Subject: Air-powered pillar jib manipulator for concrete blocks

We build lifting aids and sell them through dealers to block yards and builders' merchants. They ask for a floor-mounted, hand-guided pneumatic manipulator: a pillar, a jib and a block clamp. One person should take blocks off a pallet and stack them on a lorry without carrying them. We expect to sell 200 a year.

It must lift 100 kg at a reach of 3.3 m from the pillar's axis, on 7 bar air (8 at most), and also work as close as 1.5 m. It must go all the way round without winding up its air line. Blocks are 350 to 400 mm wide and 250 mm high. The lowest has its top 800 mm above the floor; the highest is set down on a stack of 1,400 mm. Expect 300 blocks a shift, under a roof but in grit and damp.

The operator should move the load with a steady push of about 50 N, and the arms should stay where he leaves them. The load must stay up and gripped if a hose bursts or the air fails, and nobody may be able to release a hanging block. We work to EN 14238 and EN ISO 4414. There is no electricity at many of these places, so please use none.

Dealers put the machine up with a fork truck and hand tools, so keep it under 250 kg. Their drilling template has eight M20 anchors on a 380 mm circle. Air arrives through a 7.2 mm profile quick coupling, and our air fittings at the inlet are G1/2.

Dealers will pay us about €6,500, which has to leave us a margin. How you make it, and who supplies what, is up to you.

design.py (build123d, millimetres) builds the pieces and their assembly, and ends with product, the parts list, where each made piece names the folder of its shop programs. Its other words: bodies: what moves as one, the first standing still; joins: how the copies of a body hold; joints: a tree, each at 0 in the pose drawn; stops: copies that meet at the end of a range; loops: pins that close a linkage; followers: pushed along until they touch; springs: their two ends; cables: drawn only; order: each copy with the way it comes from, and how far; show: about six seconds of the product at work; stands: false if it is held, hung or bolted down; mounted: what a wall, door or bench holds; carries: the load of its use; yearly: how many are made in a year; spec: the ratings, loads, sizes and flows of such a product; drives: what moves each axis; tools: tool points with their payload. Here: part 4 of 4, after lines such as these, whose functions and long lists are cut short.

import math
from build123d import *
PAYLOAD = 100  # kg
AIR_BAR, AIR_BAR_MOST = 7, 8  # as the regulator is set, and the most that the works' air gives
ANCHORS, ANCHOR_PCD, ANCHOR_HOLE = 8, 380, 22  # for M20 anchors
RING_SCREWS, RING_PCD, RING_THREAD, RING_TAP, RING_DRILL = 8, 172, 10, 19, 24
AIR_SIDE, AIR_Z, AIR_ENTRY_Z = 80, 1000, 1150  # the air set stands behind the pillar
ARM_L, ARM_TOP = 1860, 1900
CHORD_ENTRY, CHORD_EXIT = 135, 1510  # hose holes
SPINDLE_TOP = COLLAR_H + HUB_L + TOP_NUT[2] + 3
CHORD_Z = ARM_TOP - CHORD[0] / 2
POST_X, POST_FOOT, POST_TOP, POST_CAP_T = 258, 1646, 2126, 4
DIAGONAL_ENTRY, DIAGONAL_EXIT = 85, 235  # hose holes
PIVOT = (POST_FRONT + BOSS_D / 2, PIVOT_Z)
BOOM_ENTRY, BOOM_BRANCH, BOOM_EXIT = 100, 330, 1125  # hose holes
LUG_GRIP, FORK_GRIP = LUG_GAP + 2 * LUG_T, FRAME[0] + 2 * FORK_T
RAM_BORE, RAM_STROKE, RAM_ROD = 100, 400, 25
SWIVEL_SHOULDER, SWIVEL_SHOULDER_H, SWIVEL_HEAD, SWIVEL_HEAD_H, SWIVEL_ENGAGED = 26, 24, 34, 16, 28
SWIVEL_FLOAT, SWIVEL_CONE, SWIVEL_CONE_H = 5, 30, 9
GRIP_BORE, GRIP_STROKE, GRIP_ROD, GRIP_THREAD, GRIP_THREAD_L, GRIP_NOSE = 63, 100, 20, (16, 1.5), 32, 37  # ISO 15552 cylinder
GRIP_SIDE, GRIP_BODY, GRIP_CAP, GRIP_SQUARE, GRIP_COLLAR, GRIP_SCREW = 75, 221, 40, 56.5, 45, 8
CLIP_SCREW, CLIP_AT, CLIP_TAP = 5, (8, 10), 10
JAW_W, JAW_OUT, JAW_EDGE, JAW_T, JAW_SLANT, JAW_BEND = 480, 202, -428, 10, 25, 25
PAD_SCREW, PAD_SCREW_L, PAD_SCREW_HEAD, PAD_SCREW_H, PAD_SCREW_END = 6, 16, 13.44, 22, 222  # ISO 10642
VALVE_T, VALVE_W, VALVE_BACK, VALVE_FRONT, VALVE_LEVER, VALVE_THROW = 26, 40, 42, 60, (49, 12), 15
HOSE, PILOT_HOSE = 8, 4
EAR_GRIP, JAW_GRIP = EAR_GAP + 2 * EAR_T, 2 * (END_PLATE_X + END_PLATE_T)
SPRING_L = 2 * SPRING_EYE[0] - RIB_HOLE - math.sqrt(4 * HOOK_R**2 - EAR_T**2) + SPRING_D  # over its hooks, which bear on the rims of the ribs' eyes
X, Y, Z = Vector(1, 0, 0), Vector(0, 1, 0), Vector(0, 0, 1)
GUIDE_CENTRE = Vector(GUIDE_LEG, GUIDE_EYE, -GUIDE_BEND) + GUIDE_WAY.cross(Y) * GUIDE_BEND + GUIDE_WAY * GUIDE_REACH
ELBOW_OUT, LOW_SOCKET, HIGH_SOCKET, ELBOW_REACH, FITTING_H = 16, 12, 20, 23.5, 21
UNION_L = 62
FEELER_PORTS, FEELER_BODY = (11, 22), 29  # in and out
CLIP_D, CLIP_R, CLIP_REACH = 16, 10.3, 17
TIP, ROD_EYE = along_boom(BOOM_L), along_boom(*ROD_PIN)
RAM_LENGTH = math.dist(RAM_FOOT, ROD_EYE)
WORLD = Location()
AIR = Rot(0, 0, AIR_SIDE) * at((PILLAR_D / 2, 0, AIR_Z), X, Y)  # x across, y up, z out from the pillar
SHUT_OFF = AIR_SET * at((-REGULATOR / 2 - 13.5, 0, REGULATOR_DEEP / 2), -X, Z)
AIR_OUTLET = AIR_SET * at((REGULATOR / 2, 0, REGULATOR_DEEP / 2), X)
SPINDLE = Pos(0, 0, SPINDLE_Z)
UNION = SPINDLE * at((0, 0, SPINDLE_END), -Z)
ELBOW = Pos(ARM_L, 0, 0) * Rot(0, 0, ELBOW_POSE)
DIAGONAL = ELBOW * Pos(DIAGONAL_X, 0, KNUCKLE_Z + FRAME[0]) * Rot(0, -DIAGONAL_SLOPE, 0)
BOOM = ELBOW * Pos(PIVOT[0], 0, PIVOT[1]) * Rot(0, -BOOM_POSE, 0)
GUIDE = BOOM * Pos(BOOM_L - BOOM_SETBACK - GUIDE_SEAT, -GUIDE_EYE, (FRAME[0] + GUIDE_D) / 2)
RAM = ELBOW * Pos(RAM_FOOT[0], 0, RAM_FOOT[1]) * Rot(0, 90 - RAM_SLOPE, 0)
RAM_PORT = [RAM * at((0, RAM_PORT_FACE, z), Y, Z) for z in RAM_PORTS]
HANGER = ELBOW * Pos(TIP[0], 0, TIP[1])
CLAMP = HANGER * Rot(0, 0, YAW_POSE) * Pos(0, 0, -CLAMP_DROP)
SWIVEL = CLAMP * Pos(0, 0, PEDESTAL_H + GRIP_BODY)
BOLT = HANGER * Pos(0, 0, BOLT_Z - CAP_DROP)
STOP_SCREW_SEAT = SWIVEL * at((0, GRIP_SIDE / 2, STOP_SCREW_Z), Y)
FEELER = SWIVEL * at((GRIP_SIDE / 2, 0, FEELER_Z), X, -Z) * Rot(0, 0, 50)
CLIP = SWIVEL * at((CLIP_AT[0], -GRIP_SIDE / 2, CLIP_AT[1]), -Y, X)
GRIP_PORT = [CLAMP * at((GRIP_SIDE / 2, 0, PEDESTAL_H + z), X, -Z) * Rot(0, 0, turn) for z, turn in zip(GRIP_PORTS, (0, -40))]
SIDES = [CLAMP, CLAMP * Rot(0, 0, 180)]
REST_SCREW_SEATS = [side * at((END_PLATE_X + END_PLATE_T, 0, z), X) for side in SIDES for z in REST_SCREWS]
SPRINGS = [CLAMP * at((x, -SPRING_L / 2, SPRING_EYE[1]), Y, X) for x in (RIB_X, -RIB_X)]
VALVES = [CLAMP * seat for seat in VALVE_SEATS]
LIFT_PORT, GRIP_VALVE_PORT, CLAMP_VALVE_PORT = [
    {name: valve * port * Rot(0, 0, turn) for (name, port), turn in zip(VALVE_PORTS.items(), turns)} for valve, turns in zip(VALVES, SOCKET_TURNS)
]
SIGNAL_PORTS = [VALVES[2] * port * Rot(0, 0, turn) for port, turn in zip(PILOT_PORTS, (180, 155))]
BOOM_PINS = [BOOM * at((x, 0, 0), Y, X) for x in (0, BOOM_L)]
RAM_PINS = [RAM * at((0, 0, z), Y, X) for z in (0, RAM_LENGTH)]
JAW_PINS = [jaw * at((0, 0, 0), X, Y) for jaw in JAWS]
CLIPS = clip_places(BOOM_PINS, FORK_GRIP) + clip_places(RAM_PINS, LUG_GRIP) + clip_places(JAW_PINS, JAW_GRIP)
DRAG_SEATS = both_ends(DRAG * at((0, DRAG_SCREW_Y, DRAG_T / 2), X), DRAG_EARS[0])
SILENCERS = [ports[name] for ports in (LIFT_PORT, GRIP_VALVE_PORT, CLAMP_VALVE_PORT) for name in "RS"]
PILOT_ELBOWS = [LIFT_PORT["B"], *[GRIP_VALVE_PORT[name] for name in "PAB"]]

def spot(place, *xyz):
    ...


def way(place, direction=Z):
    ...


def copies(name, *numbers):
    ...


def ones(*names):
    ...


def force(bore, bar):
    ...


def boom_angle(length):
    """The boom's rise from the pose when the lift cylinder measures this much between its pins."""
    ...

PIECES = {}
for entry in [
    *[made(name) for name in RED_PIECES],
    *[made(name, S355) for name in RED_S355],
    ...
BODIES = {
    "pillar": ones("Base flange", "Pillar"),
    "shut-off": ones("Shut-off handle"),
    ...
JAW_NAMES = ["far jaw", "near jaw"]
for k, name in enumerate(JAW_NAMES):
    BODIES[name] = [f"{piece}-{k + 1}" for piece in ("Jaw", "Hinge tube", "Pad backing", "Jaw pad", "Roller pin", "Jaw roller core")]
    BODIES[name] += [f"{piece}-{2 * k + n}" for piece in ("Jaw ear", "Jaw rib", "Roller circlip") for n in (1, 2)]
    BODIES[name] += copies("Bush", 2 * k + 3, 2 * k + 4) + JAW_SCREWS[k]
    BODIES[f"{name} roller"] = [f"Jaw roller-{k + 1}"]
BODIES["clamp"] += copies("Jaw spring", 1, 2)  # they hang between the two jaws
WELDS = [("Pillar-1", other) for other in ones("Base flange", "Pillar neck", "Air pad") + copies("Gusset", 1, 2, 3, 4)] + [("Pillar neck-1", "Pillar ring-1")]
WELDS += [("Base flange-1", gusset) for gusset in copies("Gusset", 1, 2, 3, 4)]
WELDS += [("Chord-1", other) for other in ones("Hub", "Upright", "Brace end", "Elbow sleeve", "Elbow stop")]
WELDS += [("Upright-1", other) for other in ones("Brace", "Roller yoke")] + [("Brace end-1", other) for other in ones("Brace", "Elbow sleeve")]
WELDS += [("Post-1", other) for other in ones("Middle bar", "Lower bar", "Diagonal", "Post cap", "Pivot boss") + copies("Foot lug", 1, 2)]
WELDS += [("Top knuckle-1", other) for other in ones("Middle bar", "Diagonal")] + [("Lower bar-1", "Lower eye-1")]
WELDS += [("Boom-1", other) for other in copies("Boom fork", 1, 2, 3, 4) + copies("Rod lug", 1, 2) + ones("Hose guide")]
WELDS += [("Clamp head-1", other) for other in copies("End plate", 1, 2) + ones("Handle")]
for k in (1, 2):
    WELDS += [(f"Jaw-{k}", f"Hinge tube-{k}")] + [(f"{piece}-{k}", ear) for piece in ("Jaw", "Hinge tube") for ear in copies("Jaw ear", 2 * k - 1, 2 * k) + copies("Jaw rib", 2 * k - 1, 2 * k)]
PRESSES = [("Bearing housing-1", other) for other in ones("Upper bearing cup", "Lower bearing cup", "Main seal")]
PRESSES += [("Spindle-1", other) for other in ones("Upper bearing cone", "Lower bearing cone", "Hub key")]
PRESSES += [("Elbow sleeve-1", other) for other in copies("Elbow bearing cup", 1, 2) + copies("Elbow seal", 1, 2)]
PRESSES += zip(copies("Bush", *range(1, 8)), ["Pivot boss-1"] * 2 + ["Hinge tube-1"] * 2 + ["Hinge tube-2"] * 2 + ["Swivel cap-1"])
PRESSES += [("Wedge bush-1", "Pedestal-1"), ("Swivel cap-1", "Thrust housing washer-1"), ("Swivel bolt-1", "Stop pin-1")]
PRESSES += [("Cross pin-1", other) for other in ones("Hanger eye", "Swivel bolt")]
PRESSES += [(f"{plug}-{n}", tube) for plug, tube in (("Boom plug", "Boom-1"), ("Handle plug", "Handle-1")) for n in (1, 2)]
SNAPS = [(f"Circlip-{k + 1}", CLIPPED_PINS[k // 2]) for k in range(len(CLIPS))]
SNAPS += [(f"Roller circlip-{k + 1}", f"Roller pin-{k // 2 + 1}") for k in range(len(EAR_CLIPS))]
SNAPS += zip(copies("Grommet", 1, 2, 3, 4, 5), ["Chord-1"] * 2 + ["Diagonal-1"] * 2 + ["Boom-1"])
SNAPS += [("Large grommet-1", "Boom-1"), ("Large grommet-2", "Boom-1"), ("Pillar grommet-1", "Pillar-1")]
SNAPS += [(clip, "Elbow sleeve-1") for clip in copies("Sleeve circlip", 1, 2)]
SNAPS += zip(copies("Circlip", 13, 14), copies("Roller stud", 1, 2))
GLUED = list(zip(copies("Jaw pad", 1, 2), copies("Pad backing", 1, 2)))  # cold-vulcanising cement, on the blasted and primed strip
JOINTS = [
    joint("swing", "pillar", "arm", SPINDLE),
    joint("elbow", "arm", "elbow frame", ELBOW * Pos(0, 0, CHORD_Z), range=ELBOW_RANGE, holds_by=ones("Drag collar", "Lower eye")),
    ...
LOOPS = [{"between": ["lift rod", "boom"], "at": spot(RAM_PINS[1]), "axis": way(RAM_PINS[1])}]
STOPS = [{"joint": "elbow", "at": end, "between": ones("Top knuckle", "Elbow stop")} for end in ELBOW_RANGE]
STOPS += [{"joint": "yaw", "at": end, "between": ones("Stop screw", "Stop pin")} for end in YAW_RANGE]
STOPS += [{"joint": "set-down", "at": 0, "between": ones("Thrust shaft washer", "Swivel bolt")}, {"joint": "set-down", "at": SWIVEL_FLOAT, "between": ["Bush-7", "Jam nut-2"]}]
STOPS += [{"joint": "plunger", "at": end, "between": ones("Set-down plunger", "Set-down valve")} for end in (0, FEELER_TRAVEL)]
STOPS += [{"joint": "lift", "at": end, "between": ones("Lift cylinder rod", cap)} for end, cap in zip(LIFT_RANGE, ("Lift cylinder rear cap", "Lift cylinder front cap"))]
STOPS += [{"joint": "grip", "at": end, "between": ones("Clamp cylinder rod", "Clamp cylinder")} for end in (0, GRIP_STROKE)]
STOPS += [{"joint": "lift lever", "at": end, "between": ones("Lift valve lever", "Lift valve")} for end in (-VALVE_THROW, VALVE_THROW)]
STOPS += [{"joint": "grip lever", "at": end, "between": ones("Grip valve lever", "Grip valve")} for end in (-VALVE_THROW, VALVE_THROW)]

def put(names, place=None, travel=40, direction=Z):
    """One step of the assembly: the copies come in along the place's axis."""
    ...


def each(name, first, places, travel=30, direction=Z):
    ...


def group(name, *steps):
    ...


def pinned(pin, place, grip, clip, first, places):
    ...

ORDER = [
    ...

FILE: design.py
    group(
        "clamp",
        put("Clamp head-1"),
        *each("End plate", 1, SIDES, 40, X),
        put("Handle-1", CLAMP, 40, Y),
        put(copies("Handle plug", 1, 2), CLAMP, 30, -Z),
        put("@pedestal", CLAMP),
        put("@clamp cylinder", CLAMP, 310),
        put(copies("Pedestal washer", 1, 2, 3, 4), CLAMP, 170, -Z),
        put(copies("Pedestal screw", 1, 2, 3, 4), CLAMP, 310, -Z),
        *[step for k in (0, 1) for step in (put(f"@{JAW_NAMES[k]}", CLAMP, 150, -Z), *pinned(f"Jaw shaft-{k + 1}", JAW_PINS[k], JAW_GRIP, "Circlip", 2 * k + 9, CLIPS))],
        put(copies("Jaw spring", 1, 2), CLAMP, 380, -Z),  # stretched and hooked in with the jaws open
        put("Depth rest-1", CLAMP, 400, -Z),
        *each("Rest screw", 1, REST_SCREW_SEATS),
        put("Swivel housing-1", CLAMP),
        put(copies("Swivel screw", 1, 2, 3, 4), CLAMP, 100),
        put("@swivel", CLAMP, 50),
        put(copies("Cap screw", 1, 2, 3, 4), CLAMP, 100),
        put("Stop screw-1", STOP_SCREW_SEAT),
        put(ones("Set-down valve", "Set-down plunger"), FEELER),
        put("Hose clip-1", CLIP),
        put("Clip screw-1", CLIP),
        put("Throttle elbow-1", GRIP_PORT[0]),
        put("Grip-holding valve-1", GRIP_PORT[1]),
        put("@lift valve", VALVES[0]),
        put(copies("Valve screw", 1, 2), VALVES[0]),
        put("@grip valve", VALVES[1]),
        put(copies("Valve screw", 3, 4), VALVES[1]),
        put("@clamp valve", VALVES[2]),
        put(copies("Valve screw", 5, 6), VALVES[2]),
        *each("Signal elbow", 1, SIGNAL_PORTS),
    ),
    put("@pillar"),
    put("@cartridge", WORLD, 260),
    put(copies("Housing screw", *range(1, RING_SCREWS + 1)), WORLD, 90),
    put(ones("Filter regulator", "Filter bowl"), AIR),
    put(copies("Regulator screw", 1, 2), AIR, 80),
    put("Gauge-1", AIR),
    put(ones("Shut-off valve", "Shut-off handle"), SHUT_OFF),
    put("Air inlet-1", SHUT_OFF),
    put("Straight fitting-1", AIR_OUTLET),
    put("Pillar cover-1", AIR),
    put(copies("Cover screw", 1, 2), AIR),
    put("@arm", WORLD, 480),
    put("Hub nut-1", WORLD),
    put("Straight fitting-2", WORLD),
    put(copies("Roller stud", 1, 2), WORLD),
    *[put([f"Roller core-{n}", f"Roller-{n}"], WORLD, 70) for n in (1, 2)],
    put(copies("Circlip", 13, 14), WORLD, 20),
    put(copies("Roller washer", 1, 2), WORLD, 30, -Z),
    put(copies("Roller nut", 1, 2), WORLD, 30, -Z),
    put("@elbow frame", ELBOW, 120, X),
    put("Elbow pin-1", WORLD, 330, -Z),
    put(ones("Lock screw", "Lock screw tip"), ELBOW, 20, -X),
    put("Drag peg-1", WORLD, 35, -Z),
    *each("Drag washer", 1, DRAG_SEATS),
    *each("Disc spring", 1, DRAG_SEATS[:1] * 2),
    put("Drag screw-1", DRAG_SEATS[0], 55),
    put("Drag nut-1", DRAG_SEATS[1]),
    put("@boom", BOOM, 80, X),
    *pinned("Fork pin-1", BOOM_PINS[0], FORK_GRIP, "Circlip", 1, CLIPS),
    put("@lift cylinder", RAM, 150, X),
    *pinned("Lug pin-1", RAM_PINS[0], LUG_GRIP, "Circlip", 5, CLIPS),
    *pinned("Lug pin-2", RAM_PINS[1], LUG_GRIP, "Circlip", 7, CLIPS),
    put("@clamp", WORLD, 100, -Z),
    put(copies("Tip spacer", 1, 2), BOOM, 50, X - Z / 2),
    *pinned("Fork pin-2", BOOM_PINS[1], FORK_GRIP, "Circlip", 3, CLIPS),
]
ORDER[:0] = [
    group(
        "lift valve",
        put(ones("Lift valve", "Lift valve lever")),
        *each("Silencer", 1, SILENCERS[:2]),
        *[put(name, LIFT_PORT[port]) for name, port in zip(ones("Branch elbow", "Lift throttle", "Pilot elbow"), "PAB")],
    ),
    group(
        "grip valve",
        put(ones("Grip valve", "Grip valve lever")),
        *each("Silencer", 3, SILENCERS[2:4]),
        *each("Pilot elbow", 2, PILOT_ELBOWS[1:]),
    ),
    group(
        "clamp valve",
        put("Clamp valve-1"),
        *each("Silencer", 5, SILENCERS[4:]),
        *[put(name, CLAMP_VALVE_PORT[port]) for name, port in zip(ones("Non-return elbow", "Tapped elbow", "Valve elbow"), "PAB")],
    ),
]


def run(body, place, *points, aside=(0, 0)):
    """Points and headings of a hose; one of a bundle lies aside of them."""
    through = []
    for xyz, heading in points:
        heading = Vector(heading).normalized()
        shift = Vector(0, 0, 0)
        if any(aside):
            normal = Y.cross(heading).normalized()
            shift = heading.cross(normal) * aside[0] + normal * aside[1]
        through.append([body, spot(place, *(Vector(xyz) + shift)), way(place, heading)])
    return through


def socket(body, place, sense, high=ELBOW_OUT):
    """A hose's end in an elbow: sense is 1 where it leaves, -1 where it arrives."""
    return run(body, place, *[((ELBOW_REACH + x, 0, high), X * sense) for x in (-6, 4)[::sense]])


def to_the_clamp(aside):
    """The bundle's way out of the boom's tip, through the guide's eye and down to the clip."""
    inside = run("boom", BOOM, ((BOOM_EXIT - 120, 0, -10), X), ((BOOM_EXIT - 42, 0, -10), X), ((BOOM_EXIT, 0, 23), (0.2, 0, 1)), aside=aside)
    loop = run("boom", HANGER, ((-55, 0, 70), (0.65, 0, 0.75)), ((28, 0, 142), X), aside=aside)
    eye = run("boom", GUIDE, (GUIDE_CENTRE, (0.1, 0, -1)), aside=aside)
    bow = run("hanger", HANGER, ((140, -15, -25), (-0.3, -0.25, -1)), aside=aside)
    clip = run("clamp", SWIVEL, ((42, -54, 62), (-0.8, 0, -0.6)), ((CLIP_AT[0] - CLIP_REACH, -GRIP_SIDE / 2 - CLIP_R, CLIP_AT[1]), -Z), aside=aside)
    return inside + loop + eye + bow + clip

def to_the_boom(aside):
    """The two lift lines' way from the cylinder's back into the boom's underside."""
    barrel = run("lift barrel", RAM, ((-28, 88, 190), (-0.45, 0.1, 1)), ((-112, 90, 370), (-0.35, -0.2, 1)), aside=aside)
    return barrel + run("boom", BOOM, ((BOOM_BRANCH, 0, -23), (0.2, 0, 1)), ((BOOM_BRANCH + 45, 0, 10), X), aside=aside)


SUPPLY_LAY, LIFT_LAY, PILOT_LAY = (-4, 0), (4, 0), (0, 5)
MAIN_HOSE = run("pillar", AIR_OUTLET, ((0, 0, FITTING_H - 6), Z), ((0, 0, FITTING_H + 4), Z))
MAIN_HOSE += run("pillar", AIR, ((82, 20, 36), Y), ((45, 118, 55), (-0.6, 0.8, 0)), ((0, AIR_ENTRY_Z - AIR_Z, 6), -Z), ((0, AIR_ENTRY_Z - AIR_Z, -20), -Z))
MAIN_HOSE += run("pillar", UNION, ((0, 0, UNION_L + 220), -Z), ((0, 0, UNION_L - 6), -Z))
ARM_HOSE = run("arm", SPINDLE * Pos(0, 0, SPINDLE_TOP + FITTING_H), ((0, 0, -6), Z), ((0, 0, 4), Z), ((48, 0, 92), (0.6, 0, 0.8)), ((125, 0, 142), X), ((172, 0, 80), (-0.1, 0, -1)))
ARM_HOSE += run("arm", Pos(0, 0, CHORD_Z), ((CHORD_ENTRY, 0, 43), -Z), ((CHORD_ENTRY + 50, 0, -10), X), ((CHORD_EXIT - 55, -10, 0), X), ((CHORD_EXIT, 43, 0), Y))
ARM_HOSE += run("arm", Pos(ARM_L, 0, CHORD_Z), ((-235, 190, 0), (0.8, 0.6, 0)), ((-30, 235, 10), (1, -0.15, 0.12)))
ARM_HOSE += run("elbow frame", DIAGONAL, ((DIAGONAL_ENTRY - 40, 120, -15), (0.45, -1, 0.2)), ((DIAGONAL_ENTRY, 23, 0), (0.2, -1, 0)), ((DIAGONAL_ENTRY + 42, -10, -4), X))
ARM_HOSE += run("elbow frame", DIAGONAL, ((DIAGONAL_EXIT - 42, -4, -10), X), ((DIAGONAL_EXIT, 0, 23), (0.2, 0, 1)))
ARM_HOSE += run("elbow frame", ELBOW, ((POST_X, 0, POST_TOP + 62), X))
ARM_HOSE += run("boom", BOOM, ((BOOM_ENTRY - 45, 0, 72), (0.9, 0, -0.45)), ((BOOM_ENTRY, 0, 23), (0.2, 0, -1)), ((BOOM_ENTRY + 45, -10, -10), X), ((BOOM_BRANCH + 60, -15, -8), X))
ARM_HOSE += to_the_clamp(SUPPLY_LAY) + run("clamp", CLAMP, ((-40, -56, 200), (-0.3, 0, -1)), ((-72, -10, 100), (-0.1, 0.6, -1))) + socket("clamp", LIFT_PORT["P"], -1)
LIFT_HOSE = socket("lift barrel", RAM_PORT[0], 1) + to_the_boom((-2.2, 2)) + to_the_clamp(LIFT_LAY)
LIFT_HOSE += run("clamp", CLAMP, ((-46, -45, 205), (-0.35, 0.05, -1)), ((-115, -15, 105), (-0.8, 0.4, -0.7))) + socket("clamp", LIFT_PORT["A"], -1)
PILOT = socket("lift barrel", RAM_PORT[0], 1, 2 * ELBOW_OUT) + to_the_boom((4.5, 2)) + to_the_clamp(PILOT_LAY)
PILOT += run("clamp", CLAMP, ((-52, -50, 215), (-0.35, 0.05, -1)), ((-118, 0, 118), (-0.7, 0.6, -0.7))) + socket("clamp", LIFT_PORT["B"], -1)
GRIP_FEED = socket("clamp", LIFT_PORT["P"], 1, 2 * ELBOW_OUT) + run("clamp", CLAMP, ((-57, -18, 70), (-0.2, -1, 0)), ((-95, -80, 28), (-0.7, -0.8, -0.2)), ((-130, -130, 18), (-0.4, -0.9, -0.3)))
GRIP_FEED += socket("clamp", CLAMP_VALVE_PORT["P"], -1, HIGH_SOCKET)
OPEN_HOSE = socket("clamp", CLAMP_VALVE_PORT["A"], 1) + run("clamp", CLAMP, ((-52, -122, 24), (0.5, 1, -0.1)), ((0, -78, 6), (1, 0.45, 0)), ((56, -26, 24), (0.2, 0.7, 0.7)))
OPEN_HOSE += socket("clamp", GRIP_PORT[0], -1, HIGH_SOCKET)
SHUT_HOSE = socket("clamp", CLAMP_VALVE_PORT["B"], 1) + run("clamp", CLAMP, ((-56, -180, -2), (0.35, 0.4, 1)), ((-20, -135, 14), (0.6, 1, -0.2)), ((25, -85, 6), (0.7, 0.7, 0)))
SHUT_HOSE += run("clamp", CLAMP, ((46, -48, 50), (0, 0.1, 1)), ((48, -32, 160), (0.1, 0, 1)), ((54, -38, 265), (0, 0.05, 1))) + socket("clamp", GRIP_PORT[1], -1)
HOLD_PILOT = socket("clamp", CLAMP_VALVE_PORT["A"], 1, 2 * ELBOW_OUT) + run("clamp", CLAMP, ((-36, -132, 18), (0.6, 1, 0)), ((25, -85, 14), (0.7, 0.7, 0)))
HOLD_PILOT += run("clamp", CLAMP, ((54, -51, 55), (0, 0.1, 1)), ((55, -34, 160), (0.1, 0, 1)), ((64, -36, 270), (0.1, 0.05, 1))) + socket("clamp", GRIP_PORT[1], -1, 2 * ELBOW_OUT)
SIGNAL_FEED = socket("clamp", LIFT_PORT["P"] * Rot(0, 0, -90), 1, 2 * ELBOW_OUT) + run("clamp", CLAMP, ((-34, 68, 13), X)) + socket("clamp", GRIP_VALVE_PORT["P"], -1)
SHUT_SIGNAL = socket("clamp", GRIP_VALVE_PORT["A"], 1) + run("clamp", CLAMP, ((42, 130, 58), X), ((112, 100, 12), (0.3, -1, -0.4)), ((108, -10, 3), (-0.3, -1, 0)), ((30, -112, 3), (-1, -0.4, 0)))
SHUT_SIGNAL += run("clamp", CLAMP, ((-30, -128, 32), (-1, -0.4, 0.5)), ((-82, -166, 52), (-0.7, -0.6, -0.1))) + socket("clamp", SIGNAL_PORTS[0], -1, LOW_SOCKET)
OPEN_SIGNAL = socket("clamp", GRIP_VALVE_PORT["B"], 1) + run("clamp", CLAMP, ((100, 108, 13), (0.2, -1, 0)), ((84, 52, 14), (-0.7, -0.7, 0.3)), ((50, 34, 80), (-0.1, 0, 1)), ((44, 36, 290), (0, 0.1, 1)))
OPEN_SIGNAL += socket("clamp", FEELER, -1, FEELER_PORTS[0])
RELEASE_SIGNAL = socket("clamp", FEELER, 1, FEELER_PORTS[1]) + run("clamp", CLAMP, ((56, 38, 290), (-0.1, -0.1, -1)), ((54, 28, 80), (0.1, -0.1, -1)), ((88, -20, 4), (0, -1, -0.1)))
RELEASE_SIGNAL += run("clamp", CLAMP, ((36, -103, 3), (-1, -0.4, 0)), ((-28, -119, 31), (-1, -0.3, 0.3)), ((-72, -160, 30), (-0.4, -0.7, -0.6)), ((-83, -178, -20), -Z))
RELEASE_SIGNAL += socket("clamp", SIGNAL_PORTS[1], -1, LOW_SOCKET)

# No electrics: one rail of shop air, 7 bar (8 at most), 260 NL/min, in polyurethane hose
#   inlet plug > venting shut-off valve (the stop) > filter regulator > MAIN_HOSE > rotary union > spindle > ARM_HOSE > branch elbow
# Lift; it moves only while its lever is held:
#   lift valve A > lift throttle, 80 mm/s empty > LIFT_HOSE > load-holding valve > lift cylinder, whose rod side exhausts through a throttle
#   lift valve B > PILOT opens the load-holding valve to lower; without air it stays shut, and its manual release lets the load down
# Clamp; the clamp valve stays where its last signal has put it:
#   branch elbow > GRIP_FEED > non-return elbow > clamp valve; branch elbow > SIGNAL_FEED > grip valve
#   grip valve A > SHUT_SIGNAL > clamp valve, whose B > SHUT_HOSE > grip-holding valve > clamp cylinder's piston side
#   grip valve B > OPEN_SIGNAL > set-down valve > RELEASE_SIGNAL > clamp valve, whose A > OPEN_HOSE > throttle > rod side
#   clamp valve A > HOLD_PILOT opens the grip-holding valve; else it keeps the grip, whichever hose fails, until its bleed screw is turned
# The set-down valve passes air only while the hanger pulls with less than 200 N: the jaws can't open on a hanging load,
# and when they open, the lift cylinder no longer holds the pressure to raise even the empty clamp.
HOSES = [{"d": HOSE, "finish": "#d8b4a8 plastic", "through": hose} for hose in (MAIN_HOSE, ARM_HOSE, LIFT_HOSE)]
HOSES += [{"d": PILOT_HOSE, "finish": "#d8d8e0 plastic", "through": PILOT}]
HOSES += [{"d": HOSE, "finish": "black plastic", "through": hose} for hose in (GRIP_FEED, SHUT_HOSE, OPEN_HOSE)]
HOSES += [{"d": PILOT_HOSE, "finish": "black plastic", "through": hose} for hose in (HOLD_PILOT, SIGNAL_FEED, SHUT_SIGNAL, OPEN_SIGNAL, RELEASE_SIGNAL)]


def lifted(stroke):
    """The lift cylinder at this stroke, and the clamp hanging plumb."""
    return {"lift": stroke, "hanger.tilt": 0, "hanger.lean": 0, "hanger.turn": round(-boom_angle(RAM_LENGTH + stroke), 1)}


WEIGHT = round(PAYLOAD * 9.81)
JAWS_OPEN, JAWS_SHUT = {"grip": GRIP_STROKE, "grip lever": VALVE_THROW}, {"grip": 0, "grip lever": -VALVE_THROW}

product = {
    "name": "Pneumatic pillar jib manipulator",
    "yearly": 200,
    "pieces": PIECES,
    "bodies": BODIES,
    "joins": [[*pair, kind] for kind, pairs in (("weld", WELDS), ("press", PRESSES), ("snap", SNAPS), ("glue", GLUED)) for pair in pairs],
    "joints": JOINTS,
    "loops": LOOPS,
    "stops": STOPS,
    "followers": [{"joint": name, "between": [f"Jaw roller-{k + 1}", "Wedge-1"], "toward": 1} for k, name in enumerate(JAW_NAMES)]
    + [{"joint": "plunger", "between": ones("Set-down plunger", "Swivel bolt"), "toward": -1}],
    "springs": [{"copy": f"Jaw spring-{k + 1}", "from": ["near jaw", spot(place)], "to": ["far jaw", spot(place, 0, 0, SPRING_L)]} for k, place in enumerate(SPRINGS)]
    + [{"copy": "Set-down spring-1", "from": ["hanger", spot(BOLT, 0, 0, -SWIVEL_SHOULDER_H)], "to": ["thrust ring", spot(BOLT)]}],
    "drives": [  # hanging plumb, clamp and payload ask 3.6 kN of the lift at the bottom and 5 kN at the top
        {"joint": "lift", "by": ones("Lift cylinder barrel", "Lift cylinder rod"), "rated": force(RAM_BORE, AIR_BAR), "peak": force(RAM_BORE, AIR_BAR_MOST), "speed": 80},
        {"joint": "grip", "by": ones("Clamp cylinder", "Clamp cylinder rod"), "rated": force(GRIP_BORE, AIR_BAR), "peak": force(GRIP_BORE, AIR_BAR_MOST), "speed": 100},
    ],
    "tools": [{"on": "Clamp head-1", "at": spot(CLAMP, 0, 0, JAW_EDGE + PAD_SCREW_H), "payload_kg": PAYLOAD}],
    "cables": HOSES,
    "order": ORDER,
    "show": [
        {"move": {"swing": -25, "elbow": -20, "yaw": 30, **lifted(-345), "lift lever": -VALVE_THROW}, "seconds": 1.4},
        {"move": {"set-down": SWIVEL_FLOAT, "lift lever": 0}, "seconds": 0.2},
        {"move": JAWS_OPEN, "seconds": 0.5},
        {"move": {"set-down": 0, **lifted(25), "lift lever": VALVE_THROW, "grip lever": 0}, "seconds": 1.2},
        {"move": {"swing": 35, "elbow": 85, "yaw": -60, "lift lever": 0}, "seconds": 1.3},
        {"move": {**lifted(-170), "lift lever": -VALVE_THROW}, "seconds": 0.7},
        {"move": {"lift lever": 0, **JAWS_SHUT}, "seconds": 0.5},
        {"move": {"swing": 0, "elbow": 0, "yaw": 0, **lifted(0), "grip lever": 0}, "seconds": 1.1},
    ],
    "stands": False,
    "mounted": ["Base flange-1"],
    "carries": [{"on": copies("Jaw pad", 1, 2), "newtons": WEIGHT}],
    "spec": {
        "grams": 200000,
        "mates": [["Base flange-1", f"PCD {ANCHOR_PCD}"], ["Shut-off valve-1", "G1/2"]],
        "loads": [{"on": "Clamp head-1", "newtons": WEIGHT, "way": [0, 0, -1], "at": spot(CLAMP)}, {"in": "Spindle-1", "bar": AIR_BAR_MOST}],
        "work": [
            {"drive": "lift", "by": "fluid", "out": "boom", "travel": 56, "newtons": round(WEIGHT * (TIP[0] - PIVOT[0])), "rated": force(RAM_BORE, AIR_BAR)},
        ],
        "flows": [
            {"of": "air", "bar": AIR_BAR, "in": spot(SHUT_OFF, 0, 0, 48), "out": spot(AIR_OUTLET, 0, 0, FITTING_H - 3), "open": {"shut-off": 0}, "shut": {"shut-off": 90}, "bore": 5},
            {"of": "air", "bar": AIR_BAR, "in": spot(UNION, 0, 0, UNION_L - 3), "out": spot(SPINDLE, 0, 0, SPINDLE_TOP + FITTING_H - 3), "bore": 5},
        ],
    },
}
